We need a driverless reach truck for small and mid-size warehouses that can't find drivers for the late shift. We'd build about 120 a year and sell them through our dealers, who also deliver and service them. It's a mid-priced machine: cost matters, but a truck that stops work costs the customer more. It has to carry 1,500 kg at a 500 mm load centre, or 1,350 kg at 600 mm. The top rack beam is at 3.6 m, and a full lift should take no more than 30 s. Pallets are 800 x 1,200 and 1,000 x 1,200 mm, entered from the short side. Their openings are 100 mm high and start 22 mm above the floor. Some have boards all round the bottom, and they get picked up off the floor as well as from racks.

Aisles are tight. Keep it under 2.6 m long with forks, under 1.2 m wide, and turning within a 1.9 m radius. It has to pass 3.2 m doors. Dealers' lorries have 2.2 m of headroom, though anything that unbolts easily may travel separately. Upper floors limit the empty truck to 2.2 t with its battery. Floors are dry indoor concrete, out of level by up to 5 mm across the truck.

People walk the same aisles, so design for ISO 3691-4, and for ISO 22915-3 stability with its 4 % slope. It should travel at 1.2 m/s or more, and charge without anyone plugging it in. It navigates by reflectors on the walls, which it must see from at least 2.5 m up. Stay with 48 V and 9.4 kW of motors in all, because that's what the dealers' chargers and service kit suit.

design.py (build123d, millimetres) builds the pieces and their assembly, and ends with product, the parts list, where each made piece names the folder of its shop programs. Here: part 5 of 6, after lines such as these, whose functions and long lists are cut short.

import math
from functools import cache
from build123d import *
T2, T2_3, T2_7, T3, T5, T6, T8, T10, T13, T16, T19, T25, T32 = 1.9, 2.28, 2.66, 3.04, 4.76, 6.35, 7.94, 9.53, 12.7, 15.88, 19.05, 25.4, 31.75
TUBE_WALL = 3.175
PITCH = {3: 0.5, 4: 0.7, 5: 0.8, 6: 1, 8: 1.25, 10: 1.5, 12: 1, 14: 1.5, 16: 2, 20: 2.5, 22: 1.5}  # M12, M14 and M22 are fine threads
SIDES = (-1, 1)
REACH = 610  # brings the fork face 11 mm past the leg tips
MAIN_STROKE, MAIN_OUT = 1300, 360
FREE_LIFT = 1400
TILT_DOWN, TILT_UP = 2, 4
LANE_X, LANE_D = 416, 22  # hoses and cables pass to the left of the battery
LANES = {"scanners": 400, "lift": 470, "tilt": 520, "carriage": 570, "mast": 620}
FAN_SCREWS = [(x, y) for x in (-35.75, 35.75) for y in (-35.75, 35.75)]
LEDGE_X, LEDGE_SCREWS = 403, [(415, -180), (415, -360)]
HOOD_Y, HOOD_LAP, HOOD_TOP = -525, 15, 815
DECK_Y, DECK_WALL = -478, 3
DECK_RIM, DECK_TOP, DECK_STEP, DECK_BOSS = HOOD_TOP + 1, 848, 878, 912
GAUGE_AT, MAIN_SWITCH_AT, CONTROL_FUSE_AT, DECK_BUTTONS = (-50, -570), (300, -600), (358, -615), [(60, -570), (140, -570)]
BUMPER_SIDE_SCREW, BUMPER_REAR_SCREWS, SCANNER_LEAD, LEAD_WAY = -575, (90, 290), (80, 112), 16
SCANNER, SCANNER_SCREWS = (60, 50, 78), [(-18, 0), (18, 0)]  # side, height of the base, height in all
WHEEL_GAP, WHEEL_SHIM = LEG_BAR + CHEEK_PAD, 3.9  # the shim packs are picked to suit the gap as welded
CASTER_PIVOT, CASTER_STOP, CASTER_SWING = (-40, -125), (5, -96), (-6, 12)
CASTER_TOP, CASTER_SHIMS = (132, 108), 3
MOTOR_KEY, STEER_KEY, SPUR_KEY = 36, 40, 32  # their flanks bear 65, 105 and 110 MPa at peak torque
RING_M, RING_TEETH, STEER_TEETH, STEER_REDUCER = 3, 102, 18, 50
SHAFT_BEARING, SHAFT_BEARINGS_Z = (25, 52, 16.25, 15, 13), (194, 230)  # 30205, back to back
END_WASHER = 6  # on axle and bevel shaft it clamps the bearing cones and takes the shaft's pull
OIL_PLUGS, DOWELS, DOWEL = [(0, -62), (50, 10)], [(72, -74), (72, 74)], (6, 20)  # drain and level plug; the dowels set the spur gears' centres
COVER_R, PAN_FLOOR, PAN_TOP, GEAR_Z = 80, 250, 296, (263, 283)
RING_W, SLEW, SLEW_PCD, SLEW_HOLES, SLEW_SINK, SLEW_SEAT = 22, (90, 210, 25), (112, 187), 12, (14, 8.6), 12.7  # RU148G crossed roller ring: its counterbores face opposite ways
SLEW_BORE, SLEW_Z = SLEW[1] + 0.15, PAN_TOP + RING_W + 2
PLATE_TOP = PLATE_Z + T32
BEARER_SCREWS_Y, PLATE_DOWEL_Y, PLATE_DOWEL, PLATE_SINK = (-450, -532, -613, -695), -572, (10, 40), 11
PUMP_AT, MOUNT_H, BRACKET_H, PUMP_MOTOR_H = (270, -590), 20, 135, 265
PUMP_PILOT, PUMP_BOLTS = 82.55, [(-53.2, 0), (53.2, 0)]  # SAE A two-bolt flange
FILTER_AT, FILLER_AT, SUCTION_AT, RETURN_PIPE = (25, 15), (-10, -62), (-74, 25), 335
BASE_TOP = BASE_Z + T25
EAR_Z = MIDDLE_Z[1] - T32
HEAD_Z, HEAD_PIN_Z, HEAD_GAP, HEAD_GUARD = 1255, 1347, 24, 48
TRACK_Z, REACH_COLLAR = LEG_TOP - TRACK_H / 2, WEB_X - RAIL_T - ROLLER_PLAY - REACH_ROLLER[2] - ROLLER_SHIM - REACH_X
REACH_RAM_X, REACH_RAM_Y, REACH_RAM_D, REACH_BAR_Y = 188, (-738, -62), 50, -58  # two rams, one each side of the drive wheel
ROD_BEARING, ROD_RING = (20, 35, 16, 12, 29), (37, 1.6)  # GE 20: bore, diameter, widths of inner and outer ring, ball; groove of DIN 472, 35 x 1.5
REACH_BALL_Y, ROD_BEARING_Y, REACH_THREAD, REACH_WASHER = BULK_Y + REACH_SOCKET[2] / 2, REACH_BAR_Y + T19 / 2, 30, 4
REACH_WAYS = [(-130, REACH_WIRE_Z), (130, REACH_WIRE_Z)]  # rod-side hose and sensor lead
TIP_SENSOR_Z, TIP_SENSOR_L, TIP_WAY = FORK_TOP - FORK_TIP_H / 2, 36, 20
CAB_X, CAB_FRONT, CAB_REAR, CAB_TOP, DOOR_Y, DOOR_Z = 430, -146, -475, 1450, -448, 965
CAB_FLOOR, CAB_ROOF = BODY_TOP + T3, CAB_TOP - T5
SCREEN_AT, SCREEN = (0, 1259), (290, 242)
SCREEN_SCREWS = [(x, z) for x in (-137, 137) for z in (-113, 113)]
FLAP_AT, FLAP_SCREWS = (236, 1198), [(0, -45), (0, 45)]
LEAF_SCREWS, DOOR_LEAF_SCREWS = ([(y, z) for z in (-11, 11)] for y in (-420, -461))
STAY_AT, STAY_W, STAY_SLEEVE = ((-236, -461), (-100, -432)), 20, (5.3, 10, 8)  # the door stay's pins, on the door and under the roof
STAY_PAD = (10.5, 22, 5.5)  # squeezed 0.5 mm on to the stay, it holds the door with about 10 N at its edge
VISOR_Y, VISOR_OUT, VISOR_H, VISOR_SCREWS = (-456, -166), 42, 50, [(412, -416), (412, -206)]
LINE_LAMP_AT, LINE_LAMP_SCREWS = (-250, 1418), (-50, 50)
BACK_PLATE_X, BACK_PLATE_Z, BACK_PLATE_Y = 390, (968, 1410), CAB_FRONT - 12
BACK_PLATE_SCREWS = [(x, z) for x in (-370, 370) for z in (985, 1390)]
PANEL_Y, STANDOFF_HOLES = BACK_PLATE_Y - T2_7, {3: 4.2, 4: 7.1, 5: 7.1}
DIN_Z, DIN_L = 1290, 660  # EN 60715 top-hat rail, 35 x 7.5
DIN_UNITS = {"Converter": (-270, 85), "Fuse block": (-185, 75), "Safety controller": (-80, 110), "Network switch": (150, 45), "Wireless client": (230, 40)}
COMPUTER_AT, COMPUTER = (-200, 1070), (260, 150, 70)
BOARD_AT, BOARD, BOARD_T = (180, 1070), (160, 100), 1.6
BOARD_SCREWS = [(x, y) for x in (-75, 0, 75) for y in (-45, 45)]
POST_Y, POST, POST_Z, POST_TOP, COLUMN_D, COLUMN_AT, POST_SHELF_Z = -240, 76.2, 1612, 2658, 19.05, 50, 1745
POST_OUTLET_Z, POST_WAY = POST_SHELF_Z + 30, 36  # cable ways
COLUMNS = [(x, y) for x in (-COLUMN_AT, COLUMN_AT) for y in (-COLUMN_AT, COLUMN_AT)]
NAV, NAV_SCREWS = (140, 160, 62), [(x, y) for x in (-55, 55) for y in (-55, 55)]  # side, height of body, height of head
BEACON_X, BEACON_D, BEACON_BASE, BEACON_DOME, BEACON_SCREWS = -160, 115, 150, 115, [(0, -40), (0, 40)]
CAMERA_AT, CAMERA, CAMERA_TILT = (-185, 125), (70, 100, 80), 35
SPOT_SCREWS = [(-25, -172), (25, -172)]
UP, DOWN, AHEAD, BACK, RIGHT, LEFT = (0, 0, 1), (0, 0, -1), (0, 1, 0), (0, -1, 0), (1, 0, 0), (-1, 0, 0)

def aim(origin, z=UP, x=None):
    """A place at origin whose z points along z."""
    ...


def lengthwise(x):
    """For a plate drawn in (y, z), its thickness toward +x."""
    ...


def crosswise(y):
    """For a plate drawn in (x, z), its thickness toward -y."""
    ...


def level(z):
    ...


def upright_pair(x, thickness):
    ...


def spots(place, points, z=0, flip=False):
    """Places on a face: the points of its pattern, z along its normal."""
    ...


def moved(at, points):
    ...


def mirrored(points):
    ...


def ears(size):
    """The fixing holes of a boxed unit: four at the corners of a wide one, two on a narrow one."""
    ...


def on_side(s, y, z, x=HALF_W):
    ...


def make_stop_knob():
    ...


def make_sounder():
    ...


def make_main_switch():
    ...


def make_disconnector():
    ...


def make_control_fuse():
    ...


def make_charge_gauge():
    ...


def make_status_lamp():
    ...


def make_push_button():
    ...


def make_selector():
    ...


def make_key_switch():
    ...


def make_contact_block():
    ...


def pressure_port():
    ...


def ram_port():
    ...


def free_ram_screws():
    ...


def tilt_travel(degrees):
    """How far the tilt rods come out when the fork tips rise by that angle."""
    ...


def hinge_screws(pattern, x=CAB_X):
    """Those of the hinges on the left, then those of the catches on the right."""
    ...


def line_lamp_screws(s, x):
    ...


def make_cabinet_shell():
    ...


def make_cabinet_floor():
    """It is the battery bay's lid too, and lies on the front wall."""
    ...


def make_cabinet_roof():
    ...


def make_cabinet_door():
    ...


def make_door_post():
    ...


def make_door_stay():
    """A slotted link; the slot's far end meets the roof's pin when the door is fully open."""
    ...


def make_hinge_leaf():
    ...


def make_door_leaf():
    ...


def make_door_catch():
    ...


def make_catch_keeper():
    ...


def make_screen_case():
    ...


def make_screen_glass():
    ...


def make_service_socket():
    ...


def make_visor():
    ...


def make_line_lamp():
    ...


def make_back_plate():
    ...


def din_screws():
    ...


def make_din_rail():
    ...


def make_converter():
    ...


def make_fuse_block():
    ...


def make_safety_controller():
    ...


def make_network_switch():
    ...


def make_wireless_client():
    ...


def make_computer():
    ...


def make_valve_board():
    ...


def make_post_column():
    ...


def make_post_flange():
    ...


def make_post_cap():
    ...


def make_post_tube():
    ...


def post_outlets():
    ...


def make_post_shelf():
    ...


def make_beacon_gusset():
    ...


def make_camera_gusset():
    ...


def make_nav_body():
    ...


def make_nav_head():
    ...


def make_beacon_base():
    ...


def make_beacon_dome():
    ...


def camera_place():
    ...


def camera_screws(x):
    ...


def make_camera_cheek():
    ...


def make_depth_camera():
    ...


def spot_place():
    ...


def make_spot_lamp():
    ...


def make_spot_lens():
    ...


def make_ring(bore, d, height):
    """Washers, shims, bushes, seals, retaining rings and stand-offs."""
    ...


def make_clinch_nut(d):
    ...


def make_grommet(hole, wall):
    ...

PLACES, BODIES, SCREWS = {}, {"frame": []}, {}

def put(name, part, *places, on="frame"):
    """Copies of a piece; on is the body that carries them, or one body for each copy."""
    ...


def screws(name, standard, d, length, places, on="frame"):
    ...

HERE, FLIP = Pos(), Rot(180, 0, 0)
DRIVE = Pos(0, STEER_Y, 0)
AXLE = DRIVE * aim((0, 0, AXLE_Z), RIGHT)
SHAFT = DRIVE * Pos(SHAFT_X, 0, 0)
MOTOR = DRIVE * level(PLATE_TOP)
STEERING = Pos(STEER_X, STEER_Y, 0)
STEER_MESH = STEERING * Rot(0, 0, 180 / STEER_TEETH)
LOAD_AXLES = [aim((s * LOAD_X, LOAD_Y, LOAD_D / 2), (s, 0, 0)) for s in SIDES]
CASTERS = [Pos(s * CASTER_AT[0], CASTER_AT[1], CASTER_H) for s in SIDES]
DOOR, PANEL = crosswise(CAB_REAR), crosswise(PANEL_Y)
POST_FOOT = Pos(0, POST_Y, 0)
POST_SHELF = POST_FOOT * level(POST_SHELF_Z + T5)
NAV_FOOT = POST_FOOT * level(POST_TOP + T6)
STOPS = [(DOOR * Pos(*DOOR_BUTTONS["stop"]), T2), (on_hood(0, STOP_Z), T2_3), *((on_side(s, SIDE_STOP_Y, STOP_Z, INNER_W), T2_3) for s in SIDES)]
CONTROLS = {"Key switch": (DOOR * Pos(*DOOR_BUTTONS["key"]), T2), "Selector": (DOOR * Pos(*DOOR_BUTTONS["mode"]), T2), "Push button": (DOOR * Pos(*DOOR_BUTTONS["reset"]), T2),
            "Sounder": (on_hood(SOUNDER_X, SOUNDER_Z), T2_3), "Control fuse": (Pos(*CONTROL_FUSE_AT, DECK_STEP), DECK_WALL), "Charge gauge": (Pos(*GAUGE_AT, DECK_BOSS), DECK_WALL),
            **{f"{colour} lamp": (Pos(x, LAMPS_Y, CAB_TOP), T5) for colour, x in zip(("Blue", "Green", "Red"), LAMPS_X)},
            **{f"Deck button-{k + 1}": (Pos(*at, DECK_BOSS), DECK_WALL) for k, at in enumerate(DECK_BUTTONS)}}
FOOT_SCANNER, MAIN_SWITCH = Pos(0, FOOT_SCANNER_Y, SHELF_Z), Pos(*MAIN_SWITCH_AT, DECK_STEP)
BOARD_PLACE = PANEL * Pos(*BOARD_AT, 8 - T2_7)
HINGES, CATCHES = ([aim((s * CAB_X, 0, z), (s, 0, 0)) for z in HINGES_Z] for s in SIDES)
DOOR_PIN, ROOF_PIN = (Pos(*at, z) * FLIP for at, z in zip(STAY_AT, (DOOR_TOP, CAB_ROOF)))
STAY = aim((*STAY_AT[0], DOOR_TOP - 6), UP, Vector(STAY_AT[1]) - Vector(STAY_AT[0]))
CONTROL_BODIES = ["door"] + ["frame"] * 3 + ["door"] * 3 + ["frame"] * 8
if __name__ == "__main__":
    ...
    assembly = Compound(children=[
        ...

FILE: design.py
        *put("Stop knob", make_stop_knob(), *(at for at, sheet in STOPS), on=CONTROL_BODIES),  # Stop knob
        *put("Key switch", make_key_switch(), CONTROLS["Key switch"][0], on="door"),  # Key switch
        *put("Selector", make_selector(), CONTROLS["Selector"][0], on="door"),  # Selector
        *put("Push button", make_push_button(), CONTROLS["Push button"][0], on="door"),  # Push button
        *put("Sounder", make_sounder(), CONTROLS["Sounder"][0]),  # Sounder
        *put("Main switch", make_main_switch(), MAIN_SWITCH),  # Main switch
        *put("Disconnector", make_disconnector(), MAIN_SWITCH * level(-DECK_WALL)),  # Disconnector
        *put("Control fuse", make_control_fuse(), CONTROLS["Control fuse"][0]),  # Control fuse
        *put("Deck button", make_push_button(), *spots(HERE, DECK_BUTTONS, DECK_BOSS)),  # Deck button
        *put("Charge gauge", make_charge_gauge(), CONTROLS["Charge gauge"][0]),  # Charge gauge
        *put("Blue lamp", make_status_lamp(), CONTROLS["Blue lamp"][0]),  # Blue lamp
        *put("Green lamp", make_status_lamp(), CONTROLS["Green lamp"][0]),  # Green lamp
        *put("Red lamp", make_status_lamp(), CONTROLS["Red lamp"][0]),  # Red lamp
        *put("Contact block", make_contact_block(), *(at * level(-sheet) for at, sheet in [*STOPS, *CONTROLS.values()]), on=CONTROL_BODIES),  # Contact block

        *put("Cabinet floor", make_cabinet_floor(), HERE),  # Cabinet floor
        *put("Cabinet shell", make_cabinet_shell(), HERE),  # Cabinet shell
        *put("Cabinet roof", make_cabinet_roof(), level(CAB_ROOF)),  # Cabinet roof
        *screws("Cabinet screw", "ISO4762", 8, 16, spots(HERE, mirrored(LEDGE_SCREWS), CAB_FLOOR)),  # Cabinet screw
        *put("Cabinet door", make_cabinet_door(), HERE, on="door"),  # Cabinet door
        *put("Hinge leaf", make_hinge_leaf(), *HINGES),  # Hinge leaf
        *put("Door leaf", make_door_leaf(), *HINGES, on="door"),  # Door leaf
        *put("Door catch", make_door_catch(), *CATCHES),  # Door catch
        *put("Catch keeper", make_catch_keeper(), *CATCHES, on="door"),  # Catch keeper
        *put("Door post", make_door_post(), *upright_pair(CAB_X - T2 - T8, T8)),  # Door post
        *put("Door nut", make_clinch_nut(4), *(at * FLIP for at in hinge_screws(DOOR_LEAF_SCREWS, CAB_X - T2)), on="door"),  # Door nut
        *screws("Hinge screw", "ISO7380", 4, 10, hinge_screws(LEAF_SCREWS, CAB_X + 3)),  # Hinge screw
        *screws("Leaf screw", "ISO7380", 4, 8, hinge_screws(DOOR_LEAF_SCREWS, CAB_X + 3), "door"),  # Leaf screw
        *put("Door stay", make_door_stay(), STAY, on="door stay"),  # Door stay
        *put("Door standoff", make_ring(4, STANDOFF_HOLES[4], 6), DOOR_PIN, on="door"),  # Door standoff
        *put("Door washer", make_ring(4.3, 12, 1), DOOR_PIN * level(6), on="door"),  # Door washer
        *screws("Standoff screw", "ISO7380", 4, 6, [DOOR_PIN * level(7)], "door"),  # Standoff screw
        *put("Stay sleeve", make_ring(*STAY_SLEEVE), ROOF_PIN),  # Stay sleeve
        *put("Stay pad", make_ring(*STAY_PAD), ROOF_PIN),  # Stay pad
        *put("Stay washer", make_ring(5.3, 15, 1.2), ROOF_PIN * level(STAY_SLEEVE[2])),  # Stay washer
        *screws("Stay screw", "ISO7380", 5, 14, [ROOF_PIN * level(STAY_SLEEVE[2] + 1.2)]),  # Stay screw
        *put("Screen case", make_screen_case(), DOOR * Pos(*SCREEN_AT), on="door"),  # Screen case
        *put("Screen glass", make_screen_glass(), DOOR * Pos(*SCREEN_AT), on="door"),  # Screen glass
        *put("Service socket", make_service_socket(), DOOR * Pos(*FLAP_AT), on="door"),  # Service socket
        *screws("Door screw", "ISO7380", 4, 8, spots(DOOR, moved(SCREEN_AT, SCREEN_SCREWS) + moved(FLAP_AT, FLAP_SCREWS), -T2, True), "door"),  # Door screw
        *put("Roof grommet", make_grommet(POST_WAY, T5), POST_FOOT * level(CAB_TOP)),  # Roof grommet

        *put("Visor", make_visor(), *(aim((0, sum(VISOR_Y) / 2, CAB_TOP), UP, (s, 0, 0)) for s in SIDES)),  # Visor
        *screws("Visor screw", "ISO7380", 5, 8, spots(HERE, mirrored(VISOR_SCREWS), CAB_TOP + T2)),  # Visor screw
        *put("Line lamp", make_line_lamp(), *(on_side(s, *LINE_LAMP_AT, CAB_X) for s in SIDES)),  # Line lamp
        *screws("Line lamp screw", "ISO7380", 4, 8, [at * FLIP for s in SIDES for at in line_lamp_screws(s, CAB_X - T2)]),  # Line lamp screw
        *put("Plate standoff", make_ring(5, STANDOFF_HOLES[5], 12), *spots(crosswise(CAB_FRONT), BACK_PLATE_SCREWS)),  # Plate standoff
        *put("Back plate", make_back_plate(), crosswise(BACK_PLATE_Y)),  # Back plate
        *screws("Back plate screw", "ISO4762", 5, 10, spots(PANEL, BACK_PLATE_SCREWS)),  # Back plate screw
        *put("Panel nut", make_clinch_nut(5), *spots(PANEL, din_screws() + moved(COMPUTER_AT, ears(COMPUTER)), -T2_7, True)),  # Panel nut
        *put("DIN rail", make_din_rail(), PANEL * Pos(0, DIN_Z)),  # DIN rail
        *screws("Rail screw", "ISO7380", 5, 8, spots(PANEL, din_screws(), 1)),  # Rail screw
        *put("Converter", make_converter(), PANEL * Pos(DIN_UNITS["Converter"][0], DIN_Z)),  # Converter
        *put("Fuse block", make_fuse_block(), PANEL * Pos(DIN_UNITS["Fuse block"][0], DIN_Z)),  # Fuse block
        *put("Safety controller", make_safety_controller(), PANEL * Pos(DIN_UNITS["Safety controller"][0], DIN_Z)),  # Safety controller
        *put("Network switch", make_network_switch(), PANEL * Pos(DIN_UNITS["Network switch"][0], DIN_Z)),  # Network switch
        *put("Wireless client", make_wireless_client(), PANEL * Pos(DIN_UNITS["Wireless client"][0], DIN_Z)),  # Wireless client
        *put("Computer", make_computer(), PANEL * Pos(*COMPUTER_AT)),  # Computer
        *screws("Computer screw", "ISO4762", 5, 10, spots(PANEL, moved(COMPUTER_AT, ears(COMPUTER)), 5)),  # Computer screw
        *put("Board standoff", make_ring(3, STANDOFF_HOLES[3], 8), *spots(BOARD_PLACE, BOARD_SCREWS, -8)),  # Board standoff
        *put("Valve board", make_valve_board(), BOARD_PLACE),  # Valve board
        *screws("Board screw", "ISO4762", 3, 8, spots(BOARD_PLACE, BOARD_SCREWS, BOARD_T)),  # Board screw

        *put("Post column", make_post_column(), *spots(POST_FOOT, COLUMNS, CAB_TOP)),  # Post column
        *screws("Column screw", "ISO4762", 8, 20, spots(POST_FOOT, COLUMNS, CAB_ROOF, True)),  # Column screw
        *put("Post tube", make_post_tube(), POST_FOOT * level(POST_Z + T10)),  # Post tube
        *put("Post flange", make_post_flange(), POST_FOOT * level(POST_Z)),  # Post flange
        *screws("Flange bolt", "ISO4017", 8, 25, spots(POST_FOOT, COLUMNS, POST_Z + T10)),  # Flange bolt
        *put("Post shelf", make_post_shelf(), POST_SHELF * level(-T5)),  # Post shelf
        *put("Beacon gusset", make_beacon_gusset(), POST_SHELF * level(-T5) * crosswise(T5 / 2)),  # Beacon gusset
        *put("Camera gusset", make_camera_gusset(), POST_SHELF * level(-T5) * lengthwise(-T5 / 2)),  # Camera gusset
        *put("Post cap", make_post_cap(), NAV_FOOT * level(-T6)),  # Post cap
        *put("Nav body", make_nav_body(), NAV_FOOT),  # Nav body
        *put("Nav head", make_nav_head(), NAV_FOOT),  # Nav head
        *screws("Nav screw", "ISO4762", 6, 16, spots(NAV_FOOT, NAV_SCREWS, -T6, True)),  # Nav screw
        *put("Beacon base", make_beacon_base(), POST_SHELF * Pos(BEACON_X, 0)),  # Beacon base
        *put("Beacon dome", make_beacon_dome(), POST_SHELF * Pos(BEACON_X, 0)),  # Beacon dome
        *screws("Beacon screw", "ISO4762", 5, 12, spots(POST_SHELF, moved((BEACON_X, 0), BEACON_SCREWS), -T5, True)),  # Beacon screw
        *put("Camera cheek", make_camera_cheek(), *(POST_SHELF * at for at in upright_pair(CAMERA[1] / 2, T3))),  # Camera cheek
        *put("Grommet", make_grommet(16, TUBE_WALL), *(POST_FOOT * at for at in post_outlets())),  # Grommet
        *put("Depth camera", make_depth_camera(), POST_SHELF * camera_place()),  # Depth camera
        *screws("Camera screw", "ISO7380", 5, 10, [POST_SHELF * camera_place() * at for at in camera_screws(CAMERA[1] / 2 + T3)]),  # Camera screw
        *put("Spot lamp", make_spot_lamp(), POST_SHELF * level(-T5)),  # Spot lamp
        *put("Spot lens", make_spot_lens(), POST_SHELF * level(-T5) * spot_place()),  # Spot lens
        *screws("Spot screw", "ISO4762", 5, 10, spots(POST_SHELF, SPOT_SCREWS, -T5 - 4, True)),  # Spot screw
    ])

    # ------------------------------------------------------------ product
    ORANGE, GREY, DARK, BLACK = "#e2571c paint", "#5b6068 paint", "#3a3c42 paint", "#141519 paint"
    S355, S235, DC01, C45, CRMO, CASE_STEEL = "structural steel S355", "mild steel S235", "steel DC01", "steel C45", "alloy steel 42CrMo4", "case-hardening steel 16MnCr5"

    def made(material, finish, *names):
        return {name: {"folder": name.lower().replace(" ", "_"), "material": material, "finish": finish} for name in names}

    def bought(unit, finish, grams=None, material=None, threads=(), **more):
        return {"bought": unit, "finish": finish, **({"grams": grams} if grams else {}), **({"material": material} if material else {}), **({"threads": list(threads)} if threads else {}), **more}

    def thread(d, length, places, male=False):
        return [{"male": male, "d": d, "pitch": PITCH[d], "from": tuple(at.position), "to": tuple((at * level(-length)).position)} for at in places]

    def under(d, length, points):
        return thread(d, length, spots(HERE, points, flip=True))

    NECK = thread(22, 16, [HERE], True)
    TRACTION, PUMP_MOTOR = "AC traction motor 48 V 3 kW 2300 rpm with 64-pulse sensor bearing and 24 V 32 N m spring brake", "AC pump motor 48 V 6 kW S3 15%"
    STEER_MOTOR, BEVELS = f"steering gear motor 48 V 400 W, {STEER_REDUCER}:1 planetary, with absolute encoder", "lapped spiral bevel gear pair 6:39, module 3.5, wheel with 30 mm hexagon bore"
    CASTER, SLEWING = "swing-arm sprung castor 100 x 40 polyurethane, 400 kg, 190 high, 24 mm travel at 20 N/mm", "crossed roller slewing bearing RU148G, sealed"
    REACH_RAM, SIDE_RAM = f"hydraulic cylinder 40/25 x {REACH} double-acting, on a ball flange, 21 MPa", "hydraulic plunger cylinder 40 x 1300 with a hose-burst valve in its one port, 21 MPa"
    DISCONNECT = "emergency battery disconnect switch 48 V 400 A, push to open"
    FREE_CYLINDER, TILT_RAM = "hydraulic cylinder 70/50 x 700 single-acting with hose-burst valve, 21 MPa", "hydraulic cylinder 42/22 x 31 single-acting, 21 MPa"
    STOP, NAVIGATOR, BEACON, SPOT, TOUCH = "emergency stop button 22 mm with guard collar, two channels", "laser navigation scanner 24 V 36 W", "amber beacon 24 V 6 W with sounder base", "blue LED spot lamp 24 V 6 W", "touch screen 12 inch 24 V 15 W"

    pieces = {
        **made(S355, ORANGE, "Battery floor", "Left side plate", "Right side plate", "Bulkhead", "Front wall", "Battery stop", "Mast gusset", "Ledge", "Drive plate", "Plate bearer", "Caster plate", "Deck arm", "Leg channel", "Leg bar", "Leg gusset",
               "Inner cheek", "Outer cheek", "Wheel roof", "Mast base", "Reach side", "Reach bar", "Outer rail", "Outer tie", "Chain lug", "Ram collar", "Middle rail", "Middle tie", "Ram ear", "Ear gusset", "Tie pad",
               "Middle foot tie", "Inner rail", "Inner top tie", "Inner mid tie", "Inner foot tie", "Ram shelf", "Shelf gusset", "Cross plate", "Roller plate", "Carriage side", "Shaft lug", "Anchor lug",
               "Carriage rib", "Wire tab", "Fork eye", "Tilt lug", "Cheek pad", "Stop pad", "Stage stop", "Carriage stop", "Chain guard"),
        **made(S235, ORANGE, "Skirt", "Battery gate", "Gate stop"),
        **made(CRMO, ORANGE, "Fork arm"),
        **made(S355, "steel", "Roller stub", "Reach stub", "Pulley stub", "Tilt stub"),
        **made(S355, BLACK, "Head base", "Head cheek", "Head guard"),
        **made(S235, BLACK, "Pump bracket", "Tank base", "Tank body", "Tank lid", "Suction boss", "Case cover", "Tray shell", "Tray side", "Pulling eye"),
        **made(S235, "steel", "Tank baffle"),
        **made(S235, DARK, "Side guard", "Right guard", "Scanner shelf", "Scanner guard", "Post shelf", "Beacon gusset", "Camera gusset", "Camera cheek", "Post tube", "Post flange", "Post cap"),
        **made(S235, GREY, "Cabinet roof", "Door post", "Bumper strap"),
        **made(DC01, GREY, "Cabinet floor", "Cabinet shell", "Cabinet door"),
        **made(DC01, BLACK, "Hood", "Apron", "Visor"),
        **made(S235, "zinc steel", "Axle keeper", "Door stay", "Caster shim"),
        **made("galvanised steel DX51D", "zinc steel", "Back plate"),
        **made(C45, "blackened steel", "Post column", "Head spacer"),
        **made(C45, "steel", "Wheel spacer", "Axle spacer", "Inner spacer", "Outer spacer"),
        **made(CRMO, "steel", "Drive axle", "Ring gear"),
        **made(CRMO, "blackened steel", "Load axle", "Fork shaft", "Tilt bar", "Head pin", "Sheave pin", "Sheave"),
        **made(CASE_STEEL, "steel", "Motor pinion", "Spur wheel", "Steering pinion"),
        **made("cast iron", DARK, "Gear case", "Gear pan"),
        **made("aluminium 5052-H32", "aluminium", "Heat plate"),
        **made("acetal (POM)", "black plastic", "Mast pulley", "Head pulley", "Slide strip"),
        **made("ABS", "#1b1d22 plastic", "Deck"),
        **made("FR4", "green", "Valve board"),
        **{name: {"bought": f"{standard} M{d}x{length}"} for name, (standard, d, length) in SCREWS.items()},
        "Switch nut": {"bought": "ISO4035 M12x1"}, **{name: {"bought": f"ISO2338 {d}x{length}"} for name, (d, length) in (("Pan dowel", DOWEL), ("Plate dowel", PLATE_DOWEL))},
        **{name: {"bought": f"CLINCH M{d}"} for name, d in (("Door nut", 4), ("Hood nut", 5), ("Panel nut", 5))},
        **{name: bought(f"large washer ISO 7093 {size}", "zinc steel") for name, size in (("Deck washer", "6.4 x 18 x 1.6"), ("Stay washer", "5.3 x 15 x 1.2"), ("Door washer", "4.3 x 12 x 1"))},
        "Stay sleeve": bought("spacer sleeve 5.3 x 10 x 8", "zinc steel"), "Stay pad": bought("self-adhesive rubber friction washer 10.5 x 22 x 5.5", "black rubber", material="rubber NBR"),
        "Reach nut": {"bought": "ISO7040 M20"}, "Lock nut": {"bought": "ISO4032 M16"}, "Anchor nut": {"bought": "ISO4032 M16"},
        "Plate standoff": {"bought": "STANDOFF M5x12"}, "Board standoff": {"bought": "STANDOFF M3x8"}, "Door standoff": {"bought": "STANDOFF M4x6"},
        "Load wheel": bought("polyurethane load wheel 140 x 100 on an iron core, 1570 kg rolling, 2350 kg standing", "#4a3a2c plastic", 5200),
        **{f"Wheel bearing {ring}": bought("sealed ball bearing 6305, 25 x 62 x 17", "steel", grams) for ring, grams in (("inner", 70), ("outer", 160))},
        "Wheel shim": bought(f"pack of shim rings DIN 988 25 x 35 x {WHEEL_SHIM}", "steel"), "Roller shim": bought("shim ring DIN 988 30 x 42 x 1", "steel"), "Reach shim": bought("shim ring DIN 988 35 x 45 x 1", "steel"),
        "Crown shim": bought("shim ring DIN 988 35 x 45 x 0.5", "steel"), "Pinion shim": bought("shim ring DIN 988 25 x 35 x 0.5", "steel"),  # these two set the bevel gears' mesh
        "Plate shim": bought("pack of shim washers 11 x 30 x 1", "steel"), "Reach washer": bought(f"pack of supporting rings DIN 988 20 x 28 x {REACH_WASHER}", "steel"),
        "Oil plug": bought("taper plug DIN 906 M14 x 1.5", "zinc steel", threads=thread(14, 8, [HERE], True)),
        "Caster top": bought(CASTER, "zinc steel", 900), **{f"Caster {part}": bought(CASTER, "zinc steel") for part in ("fork", "arm")},
        "Caster spring": bought(CASTER, "blackened steel", 90), "Caster wheel": bought(CASTER, "#4a3a2c plastic", 1200),
        "Drive wheel": bought("polyurethane drive wheel 230 x 75 on an iron centre, 1500 kg", "#b5683a plastic", 7500),
        "Axle seal": bought("radial shaft seal 45 x 62 x 7", "black rubber", 20, "rubber NBR"),
        **{f"Axle bearing {ring}": bought("tapered roller bearing 32007, 35 x 62 x 18", "steel", 110) for ring in ("inner", "outer")},
        **{f"Shaft bearing {ring}": bought("tapered roller bearing 30205, 25 x 52 x 16.25", "steel", grams) for ring, grams in (("inner", 95), ("outer", 55))},
        **{f"Sheave bearing {ring}": bought("full-complement sheave bearing SL04 5006 PP, 30 x 55 x 34, sealed on both sides and greased", "steel", grams) for ring, grams in (("inner", 110), ("outer", 240))},
        **{f"Rod bearing {ring}": bought("maintenance-free spherical plain bearing GE 20, 20 x 35 x 16", "steel") for ring in ("inner", "outer")},
        "Crown wheel": bought(BEVELS, "steel", 1900), "Bevel pinion": bought(BEVELS, "steel", 420, threads=thread(8, 18, [level(GEAR_Z[1] - 0.5)])),
        "Spur key": bought(f"parallel key DIN 6885 8 x 7 x {SPUR_KEY}", "steel"),
        "Motor key": bought(f"parallel key DIN 6885 5 x 5 x {MOTOR_KEY}", "steel"), "Steering key": bought(f"parallel key DIN 6885 6 x 6 x {STEER_KEY}", "steel"),
        "Crown washer": bought(f"shaft end washer 10.5 x 40 x {END_WASHER}, hardened to 45 HRC", "steel"), "Spur washer": bought(f"shaft end washer 8.4 x 35 x {END_WASHER}, hardened to 45 HRC", "steel"),
        "Motor washer": bought("shaft end washer 5.3 x 24 x 2", "steel"), "Steering washer": bought("shaft end washer 6.4 x 28 x 3", "steel"),
        "Slewing inner ring": bought(SLEWING, "steel", 1900), "Slewing outer ring": bought(SLEWING, "steel", 3000),
        "Traction stator": bought(TRACTION, BLACK, 19000), "Traction end shield": bought(TRACTION, "aluminium", 1800), "Traction brake": bought(TRACTION, "steel", 4500),
        "Traction rotor": bought(TRACTION, "steel", 8500, threads=thread(5, 14, [level(GEAR_Z[0] + 0.5 - PLATE_TOP) * FLIP])),
        "Steering motor": bought(STEER_MOTOR, "aluminium", 6000), "Steering shaft": bought(STEER_MOTOR, "steel", 500, threads=thread(6, 16, [level(PAN_TOP + 1.5 - PLATE_TOP) * FLIP])),
        "Centre switch": bought("inductive proximity switch M12 x 1, range 4 mm, 24 V", "brass", 40, threads=thread(12, 44, [level(22)], True)),
        "Rubber mount": bought("vibration mount 30 x 20, M8 stud and insert", "black rubber", 45, threads=thread(8, 16, [HERE], True) + thread(8, 9, [level(MOUNT_H)])),
        "Pump motor": bought(PUMP_MOTOR, BLACK, 30000, threads=under(10, 20, PUMP_BOLTS)), "Pump end shield": bought(PUMP_MOTOR, "aluminium", 1800),
        "Gear pump": bought("gear pump 8 cm3, 21 MPa, SAE A flange", "aluminium", 3200),
        "Return filter": bought("tank-top return filter 25 um with bypass and down pipe", "aluminium", 800),
        "Filler cap": bought("filler breather cap M22 x 1.5 with dipstick", "#c0281e plastic", 60, threads=thread(22, 10, [HERE], True)),
        "Valve block": bought("valve block 24 V 1.2 A a coil: proportional direction valve, seat valves for lift, tilt and reach, relief 18 MPa, 10 MPa on reach", "aluminium", 4500,
                              threads=thread(14, 14, [pressure_port()])),
        "Pressure sensor": bought("safety pressure sensor 25 MPa, M14 x 1.5, 24 V, two channels", "steel", 90, threads=thread(14, 12, [HERE], True)),
        "Inverter": bought("AC motor inverter 48 V 350 A with precharge and safe torque off, CAN", BLACK, 2800),
        "Steering inverter": bought("steering inverter 48 V 50 A with its own fuse, precharge and safe torque off, CAN", BLACK, 900),
        "Contactor": bought("line contactor 48 V 400 A with mirror contact, coil 24 V", "black plastic", 800), "Main fuse": bought("fuse holder 80 V with a 300 A fuse", "grey plastic", 200),
        "Fan": bought("axial fan 80 x 80 x 38, 24 V 9 W, 110 m3/h, with threaded inserts", "black plastic", 190, threads=thread(4, 14, spots(HERE, FAN_SCREWS))),
        "Fan guard": bought("wire finger guard for an 80 mm fan", "chrome"),
        "Battery plug": bought("battery connector pair 48 V 320 A, keyed", "#2458a8 plastic", 600),
        "Charge contacts": bought("charging contact plate 48 V 80 A with fuse and pilot-switched relay", "black plastic", 600),
        "Cell": bought("sealed lead-gel traction cell 2 PzV 240, 2 V 240 Ah, with insulated pole screws and links", "#77706c plastic", 18900),
        "Reach barrel": bought(REACH_RAM, BLACK, 4500), "Reach socket": bought(REACH_RAM, BLACK, 450),
        "Reach rod": bought(REACH_RAM, "chrome", 2900, threads=thread(20, REACH_THREAD, [level(ROD_BEARING_Y + ROD_BEARING[2] / 2 + REACH_THREAD - REACH_RAM_Y[0])], True)),
        "Ram tee": bought("adjustable branch tee M14 x 1.5, 25 MPa", "zinc steel", 130, threads=thread(14, 12, [HERE], True)),
        "Side ram barrel": bought(SIDE_RAM, BLACK, 13000, threads=thread(14, 14, [ram_port()])), "Side ram rod": bought(SIDE_RAM, "chrome", 16000, threads=thread(10, 22, [level(EAR_Z - BASE_TOP)])),
        "Free ram barrel": bought(FREE_CYLINDER, BLACK, 11500, threads=thread(10, 20, free_ram_screws())), "Free ram rod": bought(FREE_CYLINDER, "chrome", 13500, threads=thread(10, 24, [level(HEAD_Z)])),
        "Tilt barrel": bought(TILT_RAM, BLACK, 1400), "Tilt rod": bought(TILT_RAM, "chrome", 650),
        "Mast roller": bought("mast guide roller 30 x 94.9 x 28, sealed, with side thrust face", "steel", 1250),
        "Reach roller": bought("full-complement track roller 35 x 69.5 x 40, sealed, with side thrust face", "steel", 820),
        "Mast clamp": bought("split polyamide clamp for three lines", "black plastic", 35), "Carriage clamp": bought("split polyamide clamp for two lines", "black plastic", 30),
        "Loop clamp": bought("split polyamide clamp for four lines", "black plastic", 40),
        **{name: bought(f"circlip DIN {size}", "blackened steel", material="spring steel")
           for name, size in (("Bore ring", "472 62 x 2"), ("Sheave ring", "472 55 x 2"), ("Rod ring", "472 35 x 1.5"), ("Shaft ring", "471 30 x 1.5"))},
        "Chain anchor": bought("leaf chain anchor bolt M16 for BL644, grade 10.9", "blackened steel", threads=thread(16, 64, [level(22)], True)),
        "Fork bush": bought("self-lubricating bronze bush 40 x 46 x 30", "bronze", material="phosphor bronze"),
        "Wire sensor": bought("safety draw-wire encoder 24 V, two channels, PL d", "aluminium", 600),
        "Reach switch": bought("inductive safety switch M12 x 1, range 4 mm, 24 V, two channels, PL d", "brass", 40, threads=thread(12, 40, [level(28)], True)),
        "Stage switch": bought("inductive safety switch, range 8 mm, 24 V, two channels, PL d, with a second plug to loop a lead through", "#e8c81e plastic", 90),
        "Pallet laser": bought("pallet-finding laser scanner 24 V 5 W", "black plastic", 450),
        "Tilt sensor": bought("inclinometer 24 V, CAN, 0.1 degree", "black plastic", 80),
        "Tip sensor": bought("photoelectric fork tip sensor M12 x 1, 24 V", "black plastic", 20, threads=thread(12, TIP_SENSOR_L, [HERE], True)),
        "Bumper": bought("safety contact bumper on a steel carrier, two channels", "black rubber", 2800),
        **{name: bought("safety laser scanner 24 V 4 W, 270 degrees, 3 m protective field, two channels", finish, 350, threads=under(4, 8, SCANNER_SCREWS))
           for name, finish in (("Foot scanner", "#62656a plastic"), ("Side scanner", "black plastic"))},
        "Stop collar": bought(STOP, "#e8bb2a plastic", 50, threads=NECK), "Stop knob": bought(STOP, "#b3201a plastic", 20),
        "Key switch": bought("key switch 22 mm 48 V 10 A", "chrome", 70, threads=NECK), "Selector": bought("selector switch 22 mm 24 V", "black plastic", 30, threads=NECK),
        "Push button": bought("reset push button 22 mm 24 V", "dark grey plastic", 25, threads=NECK), "Sounder": bought("panel sounder 24 V 2 W", "white plastic", 90, threads=NECK),
        "Main switch": bought(DISCONNECT, "#8f1d18 plastic", 60, threads=NECK), "Disconnector": bought(DISCONNECT, "black plastic", 550, threads=thread(22, 16, [HERE])),
        "Control fuse": bought("panel fuse holder 22 mm 80 V with a 10 A fuse", "black plastic", 30, threads=NECK), "Deck button": bought("push button 22 mm 24 V", "dark grey plastic", 25, threads=NECK),
        "Charge gauge": bought("battery charge gauge 48 V", "white plastic", 60, threads=NECK),
        **{f"{name} lamp": bought(f"{name.lower()} LED dome lamp 24 V 2 W", f"{colour} plastic", 80, threads=NECK) for name, colour in (("Blue", "#3a3ae0"), ("Green", "#58e0b0"), ("Red", "#c8342a"))},
        "Contact block": bought("plug-in terminal block with ring nut M22 x 1.5", "black plastic", 25, threads=thread(22, 16, [HERE])),
        **{name: bought("cabinet hinge 64 x 40", "zinc steel") for name in ("Hinge leaf", "Door leaf")},
        **{name: bought("over-centre toggle latch 64 x 40 with keeper", "zinc steel") for name in ("Door catch", "Catch keeper")},
        "Screen case": bought(TOUCH, "black plastic", 2000, threads=under(4, 7, SCREEN_SCREWS)), "Screen glass": bought(TOUCH, "#454852 plastic", 300),
        "Service socket": bought("service socket for USB joystick and network, with flap", "#b9bfae plastic", 150, threads=under(4, 7, FLAP_SCREWS)),
        "Line lamp": bought("red LED line lamp 24 V 9 W", "#e01822 plastic", 400, threads=under(4, 8, [(x, 0) for x in LINE_LAMP_SCREWS])),
        **{name: bought(f"split rubber grommet for a {hole} mm hole", "black rubber", material="rubber NBR") for name, hole in (("Grommet", 16), ("Skirt grommet", LEAD_WAY), ("Lane grommet", LANE_D), ("Roof grommet", POST_WAY))},
        "DIN rail": bought("top-hat rail EN 60715 35 x 7.5", "zinc steel"),
        "Converter": bought("DC converter 48 V to 24 V 20 A, rail clip", "aluminium", 1300), "Fuse block": bought("fused terminal block, twelve ways, rail clip", "grey plastic", 280),
        "Safety controller": bought("safety controller 24 V, two channels, with encoder inputs and relay outputs, rail clip", "#e8c81e plastic", 600), "Network switch": bought("Ethernet switch 24 V 5 W, rail clip", "dark grey plastic", 350),
        "Wireless client": bought("wireless client 24 V 6 W, rail clip", "#24506a plastic", 400), "Computer": bought("fanless industrial computer 24 V 45 W", "aluminium", 2800),
        "Nav body": bought(NAVIGATOR, "#3f7fc0 paint", 2000, threads=under(6, 12, NAV_SCREWS)), "Nav head": bought(NAVIGATOR, "black plastic", 400),
        "Beacon base": bought(BEACON, "#b4b2ac plastic", 600, threads=under(5, 10, BEACON_SCREWS)), "Beacon dome": bought(BEACON, "#f5a312 plastic", 200),
        "Depth camera": bought("depth camera 24 V 10 W", "black plastic", 700, threads=thread(5, 8, camera_screws(CAMERA[1] / 2))),
        "Spot lamp": bought(SPOT, "black plastic", 500), "Spot lens": bought(SPOT, "#8d8dff plastic", 40),
    }

    def every(*names):
        """Copies by name: "Cell" is all of them, "Cell-3" that one."""
        return [copy for name in names for copy in ([f"{name}-{k + 1}" for k in range(len(PLACES[name]))] if name in PLACES else [name])]

    def numbers(name, *which):
        return [f"{name}-{k}" for k in which]

    def joined(how, first, second):
        """Joins copy to copy, sharing the longer list evenly among the shorter."""
        a, b = (every(*names) if isinstance(names, list) else every(names) for names in (first, second))
        count = max(len(a), len(b))
        return [[a[k * len(a) // count], b[k * len(b) // count], how] for k in range(count)]

    def weld(*pairs):
        return [join for first, second in pairs for join in joined("weld", first, second)]

    def place_of(copy):
        name, _, k = copy.rpartition("-")
        return PLACES[name][int(k) - 1]

    def step(way, travel, *names, **more):
        return [{"put": every(*names), "from": way, "travel": travel, **more}]

    def first(*names):
        return [{"put": every(*names)}]

    def endwise(travel, *names, sign=1):
        """Each copy comes along its own z; those that come the same way share a step."""
        ways = {}
        for copy in every(*names):
            ways.setdefault(tuple(round(sign * v, 6) + 0 for v in Plane(place_of(copy)).z_dir), []).append(copy)
        return [{"put": copies, "from": way, "travel": travel} for way, copies in ways.items()]

    def tighten(*names):
        return [s for name in names for s in endwise(SCREWS[name if name in SCREWS else name.rpartition("-")[0]][2] + 2, name)]

    def by_way(moves, *names):
        return [{"put": every(*names), "path": moves}]

    def from_sides(travel, name, inward=False):
        copies = every(name)
        return step(RIGHT if inward else LEFT, travel, *copies[:len(copies) // 2]) + step(LEFT if inward else RIGHT, travel, *copies[len(copies) // 2:])

    def group(name, steps, way, travel):
        return [{"group": name, "steps": steps}, {"put": [f"@{name}"], "from": way, "travel": travel}]

    def control(k, *names):
        """A panel device from the front, and its ring nut from behind."""
        return endwise(20, *names) + endwise(18, f"Contact block-{k}", sign=-1)

    SIDE_PLATES = ["Left side plate", "Right side plate"]
    # Screws in the drive unit, on the wheels, in the mast and on the carriage are set with medium thread locker.
    # The steering pinion is driven by its key; bolt and end washer clamp it to the shaft's shoulder, and medium retaining compound keeps its seat from fretting.
    # The gear case's cover and plugs are set with flange sealant; the case holds 0.4 L of gear oil, and the spur gears' pan is packed with grease.
    joins = [
        # MAG fillet welds; TIG on the cabinet and the battery tray
        *weld(("Bulkhead", "Battery floor"), ("Leg channel", "Battery floor"), ("Leg channel", "Bulkhead"), ("Leg bar", "Leg channel"), ("Leg bar", "Bulkhead"), ("Front wall", "Battery floor"),
              ("Battery stop", "Battery floor"), ("Ledge", SIDE_PLATES), ("Plate bearer", "Bulkhead"), ("Plate bearer", "Skirt"), ("Caster plate", "Bulkhead"), ("Deck arm", "Bulkhead"), (SIDE_PLATES, "Bulkhead"),
              (SIDE_PLATES, "Battery floor"), (SIDE_PLATES, "Front wall"), (SIDE_PLATES, "Caster plate"), ("Skirt", SIDE_PLATES), ("Leg gusset", SIDE_PLATES),
              ("Leg gusset", "Leg bar"), ("Inner cheek", "Leg channel"), ("Cheek pad", "Leg bar"), ("Outer cheek", "Cheek pad"), ("Wheel roof", "Inner cheek"), ("Wheel roof", "Outer cheek"),
              ("Tank body", "Tank base"), ("Tank lid", "Tank body"), ("Suction boss", "Tank body"), ("Tank baffle", "Tank base"), ("Tray side", "Tray shell"), ("Pulling eye", "Tray shell"),
              ("Scanner shelf", ["Side guard", "Right guard"]), ("Gate stop", "Battery gate"), ("Mast gusset", "Outer rail"), ("Mast gusset", "Mast base"),
              ("Reach side", "Mast base"), ("Reach bar", "Reach side"), ("Reach bar", "Mast base"), ("Outer rail", "Mast base"), ("Outer tie-1", "Outer rail"), ("Outer tie-2", "Outer rail"),
              ("Chain lug", "Outer tie-2"), ("Ram collar", "Outer rail"), ("Roller stub", ["Middle rail", "Inner rail", "Roller plate"]), ("Reach stub", "Reach side"),
              ("Middle tie", "Middle rail"), ("Ram ear", "Middle rail"), ("Ram ear", "Middle tie"), ("Ear gusset", "Ram ear"), ("Ear gusset", "Middle tie"), ("Tie pad", "Middle rail"), ("Pulley stub", "Middle tie"),
              ("Inner top tie", "Inner rail"), ("Inner mid tie", "Inner rail"), ("Inner foot tie", "Inner rail"), ("Ram shelf", "Inner rail"), ("Ram shelf", "Inner foot tie"),
              ("Shelf gusset", "Ram shelf"), ("Shelf gusset", "Inner foot tie"), ("Head cheek", "Head base"), ("Head guard", "Head cheek"), ("Stop pad", "Middle rail"), ("Chain guard", "Middle tie"),
              ("Roller plate", "Cross plate"), ("Carriage side", "Cross plate"), ("Shaft lug", "Cross plate"), ("Anchor lug", "Cross plate"), ("Wire tab", "Carriage side-2"), ("Tilt stub", "Roller plate"),
              ("Carriage rib", "Cross plate"), ("Carriage rib", "Carriage side"), ("Fork eye", "Fork arm"), ("Tilt lug", "Fork arm"), ("Cabinet shell", "Cabinet floor"), ("Cabinet roof", "Cabinet shell"),
              ("Door post", "Cabinet floor"), ("Door post", "Cabinet roof"), ("Post flange", "Post tube"), ("Post shelf", "Post tube"), ("Post cap", "Post tube"), ("Beacon gusset", "Post tube"), ("Beacon gusset", "Post shelf"),
              ("Camera gusset", "Post tube"), ("Camera gusset", "Post shelf"), ("Camera cheek", "Post shelf")),
        *joined("press", "Mast roller", "Roller stub"), *joined("press", "Reach roller", "Reach stub"), *joined("press", "Pan dowel", "Gear pan"), *joined("press", "Plate dowel", "Drive plate"),
        *joined("press", "Wheel bearing outer", "Load wheel"), *joined("press", "Axle bearing outer", "Gear case"),
        *joined("press", "Axle seal", "Gear case"), *joined("press", "Axle bearing inner", "Drive axle"), *joined("press", "Shaft bearing inner", "Bevel pinion"),
        *joined("press", "Sheave bearing outer", "Sheave"), *joined("press", "Fork bush", "Fork eye"),
        *joined("press", "Motor pinion", "Traction rotor"), *joined("press", "Plate standoff", "Cabinet shell"), *joined("press", ["Board standoff", "Panel nut"], "Back plate"),
        *joined("press", ["Door nut", "Door standoff"], "Cabinet door"), *joined("press", "Hood nut", "Hood"),
        *joined("snap", "Lane grommet", ["Front wall"] * len(LANES) + ["Bulkhead"] * (len(LANES) + len(REACH_WAYS))), *joined("snap", "Roof grommet", "Cabinet roof"),
        *joined("snap", "Bore ring", "Gear case"), *joined("snap", "Sheave ring", "Sheave"), *joined("snap", "Rod ring", "Reach bar"),
        *joined("snap", "Shaft ring", ["Pulley stub", "Head pin", "Tilt stub", "Tilt bar", "Tilt bar"]),
        *joined("snap", "Grommet", "Post tube"), *joined("snap", list(DIN_UNITS), "DIN rail"), *joined("rests", "Cell", "Tray shell"), *joined("rests", "Tray shell", "Slide strip"),
        *joined("snap", "Skirt grommet", "Skirt"), *joined("glue", "Stay pad", "Cabinet roof"),
    ]

    def load_wheel(k):
        out, (a, b) = (LEFT, RIGHT)[k - 1], (2 * k - 1, 2 * k)
        inside = tuple(-v for v in out)
        return group(f"load wheel {k}", first(f"Load wheel-{k}") + step(inside, 20, f"Wheel bearing outer-{a}", f"Wheel bearing inner-{a}") + step(out, 90, f"Wheel spacer-{k}")
                     + step(out, 20, f"Wheel bearing outer-{b}", f"Wheel bearing inner-{b}") + step(inside, 10, f"Wheel shim-{a}") + step(out, 10, f"Wheel shim-{b}"), AHEAD, 180)

    def sheave(k, way, travel):
        return group(f"sheave {k}", first(f"Sheave-{k}") + endwise(42, f"Sheave bearing outer-{k}", f"Sheave bearing inner-{k}") + endwise(10, f"Sheave ring-{k}")
                     + endwise(10, f"Head spacer-{2 * k - 1}", sign=-1) + endwise(10, f"Head spacer-{2 * k}"), way, travel)

    def anchors(*which):
        return [s for k in which for s in group(f"anchor {k}", first(f"Chain anchor-{k}") + step(DOWN, 60, f"Lock nut-{k}"), UP, 45) + step(DOWN, 30, f"Anchor nut-{k}")]

    def rollers(which):
        return endwise(30, *numbers("Roller shim", *which)) + endwise(30, *numbers("Mast roller", *which))

    def fork(k, *more):
        return group(f"fork {k}", first(f"Fork arm-{k}") + step(BACK, 30, f"Fork eye-{k}", f"Tilt lug-{k}")
                     + step(LEFT, 35, f"Fork bush-{2 * k - 1}") + step(RIGHT, 35, f"Fork bush-{2 * k}") + step(AHEAD, 40, f"Tip sensor-{k}") + list(more), AHEAD, 120)

    def guard(k, name, way):
        return group(f"guard {k}", first(name) + step(DOWN, 90, f"Scanner shelf-{k}") + step(DOWN, 90, f"Side scanner-{k}") + tighten(*numbers("Side scanner screw", 2 * k - 1, 2 * k)), way, 60)

    frame_steps = (first("Battery floor") + step(BACK, 30, "Bulkhead") + step(DOWN, 100, "Leg channel") + from_sides(150, "Leg bar") + step(UP, 30, "Front wall", "Battery stop")
                   + step(LEFT, 30, "Left side plate") + step(RIGHT, 30, "Right side plate") + step(UP, 30, "Ledge") + step(AHEAD, 130, "Leg gusset") + step(BACK, 250, "Caster plate", "Plate bearer", "Deck arm") + step(BACK, 200, "Skirt")
                   + step(AHEAD, 30, "Inner cheek") + from_sides(30, "Cheek pad") + from_sides(30, "Outer cheek") + step(UP, 30, "Wheel roof") + endwise(14, "Lane grommet") + endwise(18, "Skirt grommet")
                   + step(UP, 10, "Slide strip") + tighten("Strip screw") + step(BACK, 16, "Reach switch") + step(BACK, 30, "Switch nut-2")
                   + step(UP, 10, "Plate shim") + by_way([(0, 0, 28), (0, -360, 0)], "Drive plate") + tighten("Plate screw") + step(UP, 55, "Plate dowel"))
    wheel_steps = (load_wheel(1) + load_wheel(2) + from_sides(150, "Load axle") + step(UP, 30, "Axle keeper") + tighten("Keeper screw")
                   + [s for k in range(CASTER_SHIMS, 0, -1) for s in step(DOWN, 160, *numbers("Caster shim", k, k + CASTER_SHIMS))]
                   + step(DOWN, 160, "Caster top", "Caster fork", "Caster arm", "Caster spring", "Caster wheel") + tighten("Caster screw"))
    gearbox_steps = (first("Gear case") + step(LEFT, 37, "Bore ring-1") + step(RIGHT, 55, "Bore ring-2") + step(LEFT, 35, "Axle bearing outer-1", "Axle bearing inner-1") + step(LEFT, 10, "Axle seal")
                     + step(LEFT, 125, "Drive axle") + step(RIGHT, 110, "Axle spacer") + step(RIGHT, 55, "Axle bearing outer-2", "Axle bearing inner-2") + step(RIGHT, 35, "Crown shim")
                     + group("bevel shaft", first("Bevel pinion") + step(UP, 95, "Pinion shim") + step(UP, 95, "Shaft bearing outer-1", "Shaft bearing inner-1") + step(UP, 80, "Inner spacer", "Outer spacer")
                             + step(UP, 60, "Shaft bearing outer-2", "Shaft bearing inner-2") + step(RIGHT, 10, "Spur key"), UP, 85)
                     + step(RIGHT, 50, "Crown wheel") + step(RIGHT, 15, "Crown washer") + tighten("Crown bolt") + step(RIGHT, 10, "Case cover") + tighten("Cover screw") + endwise(10, "Oil plug")
                     + step(LEFT, 75, "Drive wheel") + tighten("Wheel bolt") + step(UP, 50, "Gear pan") + tighten("Case screw") + step(UP, 60, "Spur wheel") + step(UP, 15, "Spur washer")
                     + tighten("Spur bolt") + step(UP, 12, "Pan dowel") + step(UP, 20, "Ring gear") + tighten("Pan screw"))
    drive_steps = (step(DOWN, 300, "Slewing inner ring", "Slewing outer ring") + tighten("Outer ring screw") + group("gearbox", gearbox_steps, DOWN, 320) + tighten("Inner ring screw")
                   + group("traction motor", first("Traction stator", "Traction end shield", "Traction brake", "Traction rotor") + step(RIGHT, 10, "Motor key") + step(DOWN, 45, "Motor pinion")
                           + step(DOWN, 10, "Motor washer") + tighten("Pinion bolt"), UP, 680) + tighten("Motor screw")
                   + group("steering motor", first("Steering motor", "Steering shaft") + step(tuple(Plane(STEER_MESH).x_dir), 10, "Steering key") + step(DOWN, 45, "Steering pinion")
                           + step(DOWN, 10, "Steering washer") + tighten("Steering bolt"), UP, 660) + tighten("Steering motor screw") + step(UP, 50, "Centre switch") + step(UP, 30, "Switch nut-1"))
    power_steps = (step(BACK, 20, "Heat plate", "Valve block", "Battery plug") + endwise(14, "Pressure sensor") + tighten("Heat plate screw", "Valve screw", "Plug screw")
                   + step(BACK, 20, "Inverter", "Steering inverter", "Contactor", "Main fuse") + tighten("Inverter screw"))
    pump_steps = (step(UP, 20, "Rubber mount")
                  + [{"group": "pump", "steps": first("Pump bracket") + step(UP, 20, "Pump motor", "Pump end shield") + step(DOWN, 140, "Gear pump") + tighten("Pump screw")},
                     {"put": ["@pump"], "path": [(0, 0, 3), (0, -320, 0)]}] + [s for k in range(4) for s in by_way([(0, 0, 14), (-90 if k < 2 else 90, 0, 0), (0, -25 if k % 2 else 25, 0), (0, 0, 600)], f"Mount bolt-{k + 1}")]
                  + group("tank", first("Tank base") + step(UP, 20, "Tank baffle") + step(UP, 150, "Tank body") + step(RIGHT, 10, "Suction boss") + step(UP, 20, "Tank lid") + step(UP, RETURN_PIPE + 5, "Return filter", "Filler cap")
                          + tighten("Filter screw"), BACK, 320) + tighten("Tank screw")
                  + by_way([(-5, 0, 0), (0, -320, 0)], "Fan") + endwise(10, "Fan guard") + tighten("Fan screw"))
    outer_steps = (first("Mast base") + step(DOWN, 30, "Reach side") + step(DOWN, 100, "Reach bar") + endwise(15, "Reach stub") + step(UP, 30, "Outer rail")
                   + step(BACK, 30, "Outer tie") + step(BACK, 100, "Mast gusset") + step(AHEAD, 20, "Chain lug") + from_sides(20, "Ram collar") + endwise(42, "Reach shim") + endwise(42, "Reach roller")
                   + step(UP, 1700, "Side ram barrel", "Side ram rod") + tighten("Collar screw") + endwise(14, "Ram tee") + step(UP, 20, "Wire sensor-2", "Stage switch") + tighten(*numbers("Wire sensor screw", 3, 4), "Stage switch screw")
                   + endwise(10, "Mast clamp-1", "Loop clamp") + tighten("Mast clamp screw-1", "Loop clamp screw") + step(BACK, 20, "Rod bearing outer", "Rod bearing inner") + step(BACK, 6, "Rod ring") + anchors(1, 2))
    middle_steps = (first("Middle tie") + step(AHEAD, 15, "Pulley stub") + step(AHEAD, 30, "Middle rail") + from_sides(20, "Ram ear") + step(DOWN, 80, "Ear gusset") + step(BACK, 20, "Tie pad", "Stop pad")
                    + step(UP, 20, "Chain guard") + endwise(15, *numbers("Roller stub", 1, 2, 3, 4)) + rollers(range(1, 5))
                    + sheave(1, DOWN, 110) + sheave(2, DOWN, 110) + step(AHEAD, 100, "Sheave pin") + step(UP, 50, "Pin screw") + step(AHEAD, 52, "Mast pulley") + endwise(6, "Shaft ring-1"))
    carriage_steps = (first("Cross plate") + step(BACK, 20, "Roller plate", "Anchor lug") + step(AHEAD, 20, "Shaft lug", "Carriage rib") + from_sides(20, "Carriage side") + step(RIGHT, 20, "Wire tab")
                      + endwise(15, "Tilt stub") + [{"put": [f"Roller stub-{k}"], "from": (LEFT, RIGHT)[k > 10], "travel": 15} for k in range(9, 13)] + rollers(range(9, 13))
                      + step(AHEAD, 20, "Pallet laser") + tighten("Laser screw") + endwise(10, "Carriage clamp") + tighten("Carriage clamp screw") + anchors(6)
                      + by_way([(30, 0, 0), (0, 0, -120)], "Tilt barrel-1", "Tilt rod-1") + by_way([(-30, 0, 0), (0, 0, -120)], "Tilt barrel-2", "Tilt rod-2")
                      + endwise(6, *numbers("Shaft ring", 3, 4)))

    inner_steps = (first("Inner foot tie") + step(AHEAD, 30, "Inner rail") + step(BACK, 200, "Ram shelf") + step(AHEAD, 140, "Shelf gusset") + step(BACK, 20, "Inner mid tie", "Inner top tie")
                   + endwise(15, *numbers("Roller stub", 5, 6, 7, 8)) + rollers(range(5, 9))
                   + [{"put": ["Free ram barrel-1", "Free ram rod-1"], "path": [(0, 0, 20), (0, 200, 0)]}] + tighten("Free ram screw") + endwise(10, "Mast clamp-2") + by_way([(0, 0, 64), (0, -200, 0)], "Mast clamp screw-2") + anchors(3, 4, 5)
                   + group("fork carriage", carriage_steps, UP, 700) + step(UP, 90, "Carriage stop") + tighten("Carriage stop screw")
                   + group("sheave head", first("Head base") + step(UP, 20, "Head cheek") + step(UP, 20, "Head guard"), UP, 20) + tighten("Head screw")
                   + sheave(3, AHEAD, 130) + step(LEFT, 115, "Head pin") + step(RIGHT, 35, "Head pulley") + endwise(6, "Shaft ring-2"))
    stage_steps = (middle_steps + group("inner stage", inner_steps, DOWN, 2400) + step(BACK, 20, "Middle foot tie", "Stage stop") + tighten("Foot tie screw", "Stage stop screw"))
    mast_steps = (step(AHEAD, 345, "Reach socket", "Reach barrel", "Reach rod") + tighten("Reach ram screw") + step(AHEAD, 20, "Wire sensor-1") + tighten(*numbers("Wire sensor screw", 1, 2))
                  + group("outer mast", outer_steps, AHEAD, 1400) + step(AHEAD, 34, "Reach washer") + step(AHEAD, 32, "Reach nut") + group("stages", stage_steps, UP, 1750) + tighten("Ram screw")
                  + fork(1, *step(RIGHT, 10, "Tilt sensor"), *tighten("Tilt sensor screw")) + fork(2) + step(RIGHT, 520, "Fork shaft") + tighten("Shaft screw") + step(RIGHT, 420, "Tilt bar") + step(DOWN, 40, *numbers("Shaft ring", 5, 6))
                  + tighten("Bar screw"))
    battery_steps = (group("battery", first("Tray shell") + step(BACK, 20, "Tray side-1") + step(AHEAD, 20, "Tray side-2") + step(RIGHT, 20, "Pulling eye")
                           + [s for row in range(6) for s in step(UP, 730, *numbers("Cell", *range(4 * row + 1, 4 * row + 5)))], RIGHT, 880)
                     + group("gate", first("Battery gate") + step(LEFT, 20, "Gate stop"), RIGHT, 60) + tighten("Gate screw") + endwise(20, "Charge contacts") + tighten("Contact screw"))
    post_steps = (first("Post tube") + step(DOWN, 140, "Post shelf") + step(DOWN, 20, "Post flange") + step(UP, 20, "Post cap") + step(LEFT, 30, "Beacon gusset") + step(BACK, 30, "Camera gusset")
                  + step(UP, 20, "Camera cheek") + endwise(8, "Grommet")
                  + step(UP, 20, "Nav body", "Nav head") + tighten("Nav screw") + step(UP, 20, "Beacon base", "Beacon dome") + tighten("Beacon screw")
                  + step(DOWN, 20, "Spot lamp", "Spot lens") + tighten("Spot screw") + step(UP, 100, "Depth camera") + tighten("Camera screw"))
    panel_steps = (first("Back plate") + step(AHEAD, 12, "Board standoff", "Panel nut") + step(BACK, 20, "DIN rail", "Computer", "Valve board") + tighten("Rail screw", "Computer screw", "Board screw")
                   + step(BACK, 20, *DIN_UNITS))
    door_steps = (first("Cabinet door") + endwise(5, "Door nut") + step(UP, 8, "Door standoff") + step(DOWN, 10, "Door stay") + step(DOWN, 10, "Door washer") + tighten("Standoff screw")
                  + step(BACK, 50, "Screen case", "Screen glass") + step(BACK, 40, "Service socket") + tighten("Door screw")
                  + control(1, "Stop collar-1", "Stop knob-1") + control(5, "Key switch") + control(6, "Selector") + control(7, "Push button") + step(RIGHT, 10, "Catch keeper") + tighten(*numbers("Leaf screw", 5, 6, 7, 8)))
    cabinet_steps = (group("cabinet", first("Cabinet floor") + step(UP, 50, "Cabinet shell") + from_sides(20, "Door post", inward=True) + step(UP, 20, "Cabinet roof") + step(AHEAD, 15, "Plate standoff")
                           + step(UP, 10, "Roof grommet") + step(DOWN, 10, "Stay pad") + from_sides(20, "Line lamp")
                           + endwise(40, "Line lamp screw") + step(UP, 60, "Visor") + tighten("Visor screw") + step(UP, 20, "Post column") + tighten("Column screw"), UP, 60)
                     + [s for k in range(4) for s in by_way([(0, 0, 90), (40 if k < 2 else -40, 0, 0), (0, -700, 0)], f"Cabinet screw-{k + 1}")]
                     + group("panel", panel_steps, BACK, 350) + tighten("Back plate screw") + control(11, "Blue lamp") + control(12, "Green lamp") + control(13, "Red lamp")
                     + group("post", post_steps, UP, 30) + by_way([(0, 0, 30), (-500, 0, 0)], *numbers("Flange bolt", 1, 2)) + by_way([(0, 0, 30), (500, 0, 0)], *numbers("Flange bolt", 3, 4))
                     + [{"group": "door", "steps": door_steps}, {"put": ["@door"], "path": [(0, -5, 0), (-40, 0, 0), (0, -200, 0)]}]
                     + step(LEFT, 10, "Hinge leaf", "Door leaf") + step(RIGHT, 10, "Door catch") + tighten("Hinge screw", *numbers("Leaf screw", 1, 2, 3, 4))
                     + [s for name in ("Stay sleeve", "Stay washer", "Stay screw") for s in by_way([(0, 0, -20), (0, 60, 0), (0, 0, -450), (0, -66, 0), (0, 0, -90), (0, -400, 0)], name)])
    hood_steps = first("Hood") + endwise(5, "Hood nut") + [s for k in (2, 3, 4) for s in control(k, f"Stop collar-{k}", f"Stop knob-{k}")] + control(8, "Sounder")
    deck_steps = (first("Deck") + endwise(20, "Main switch") + step(DOWN, 20, "Disconnector") + control(9, "Control fuse") + control(10, "Charge gauge")
                  + control(14, "Deck button-1") + control(15, "Deck button-2"))
    cover_steps = (by_way([(0, -35, 0), (0, 0, 75), (0, -400, 0)], "Apron") + tighten("Apron screw")
                   + [{"group": "hood", "steps": hood_steps}, {"put": ["@hood"], "path": [(0, 0, HOOD_LAP + 5), (0, -340, 0)]}] + tighten("Hood screw")
                   + group("deck", deck_steps, UP, 120) + step(UP, 10, "Deck washer") + tighten("Deck screw")
                   + from_sides(60, "Bumper") + tighten("Bumper screw") + group("foot scanner", first("Scanner guard") + step(BACK, 70, "Foot scanner") + tighten("Foot scanner screw"), BACK, 100)
                   + tighten("Scanner guard screw") + step(UP, 20, "Bumper strap") + tighten("Strap screw") + guard(1, "Side guard", LEFT) + guard(2, "Right guard", RIGHT) + tighten("Guard screw"))

    def hinge(name, on, moves, place, axis=None, **more):
        return {"name": name, "type": "hinge", "on": on, "moves": moves, "at": tuple(place.position), "axis": axis or tuple(Plane(place).z_dir), **more}

    def slide(name, on, moves, place, axis, travel):
        return {"name": name, "type": "slide", "on": on, "moves": moves, "at": tuple(place.position), "axis": axis, "range": travel}

    def stops(joint, travel, *between):
        return [{"joint": joint, "at": end, "between": list(between)} for end in travel]

    MAIN_RANGE, FREE_RANGE, TILT_RANGE = [-MAIN_OUT, MAIN_STROKE - MAIN_OUT], [-FREE_LIFT, 0], [tilt_travel(-TILT_DOWN), tilt_travel(TILT_UP)]
    HANDS = list(enumerate(("left", "right")))
    joints = [
        hinge("steer", "frame", "drive unit", DRIVE * level(SLEW_Z + SLEW[2] / 2), range=[-90, 90]),
        hinge("drive", "drive unit", "drive wheel", AXLE),
        hinge("bevel shaft", "drive unit", "bevel shaft", SHAFT * level(SHAFT_BEARINGS_Z[1])),
        hinge("rotor", "drive unit", "rotor", MOTOR),  # it runs in its stator on the frame, on the steering axis; counted from the drive unit
        hinge("steering pinion", "frame", "steering pinion", STEERING * level(PLATE_TOP)),
        *(hinge(f"{side} load wheel", "frame", f"{side} load wheel", LOAD_AXLES[k], RIGHT) for k, side in HANDS),
        *(hinge(f"{side} caster", "frame", f"{side} caster", CASTERS[k] * level(-12)) for k, side in HANDS),
        # a castor's arm stands 8 mm above its lower stop on a level floor, and drops where the floor dips
        *(hinge(f"{side} caster arm", f"{side} caster", f"{side} caster arm", CASTERS[k] * Pos(0, *CASTER_PIVOT), RIGHT, range=list(CASTER_SWING)) for k, side in HANDS),
        *(hinge(f"{side} caster wheel", f"{side} caster arm", f"{side} caster wheel", PLACES["Caster wheel"][k]) for k, side in HANDS),
        slide("reach", "frame", "reach carriage", Pos(0, 0, TRACK_Z), AHEAD, [0, REACH]),
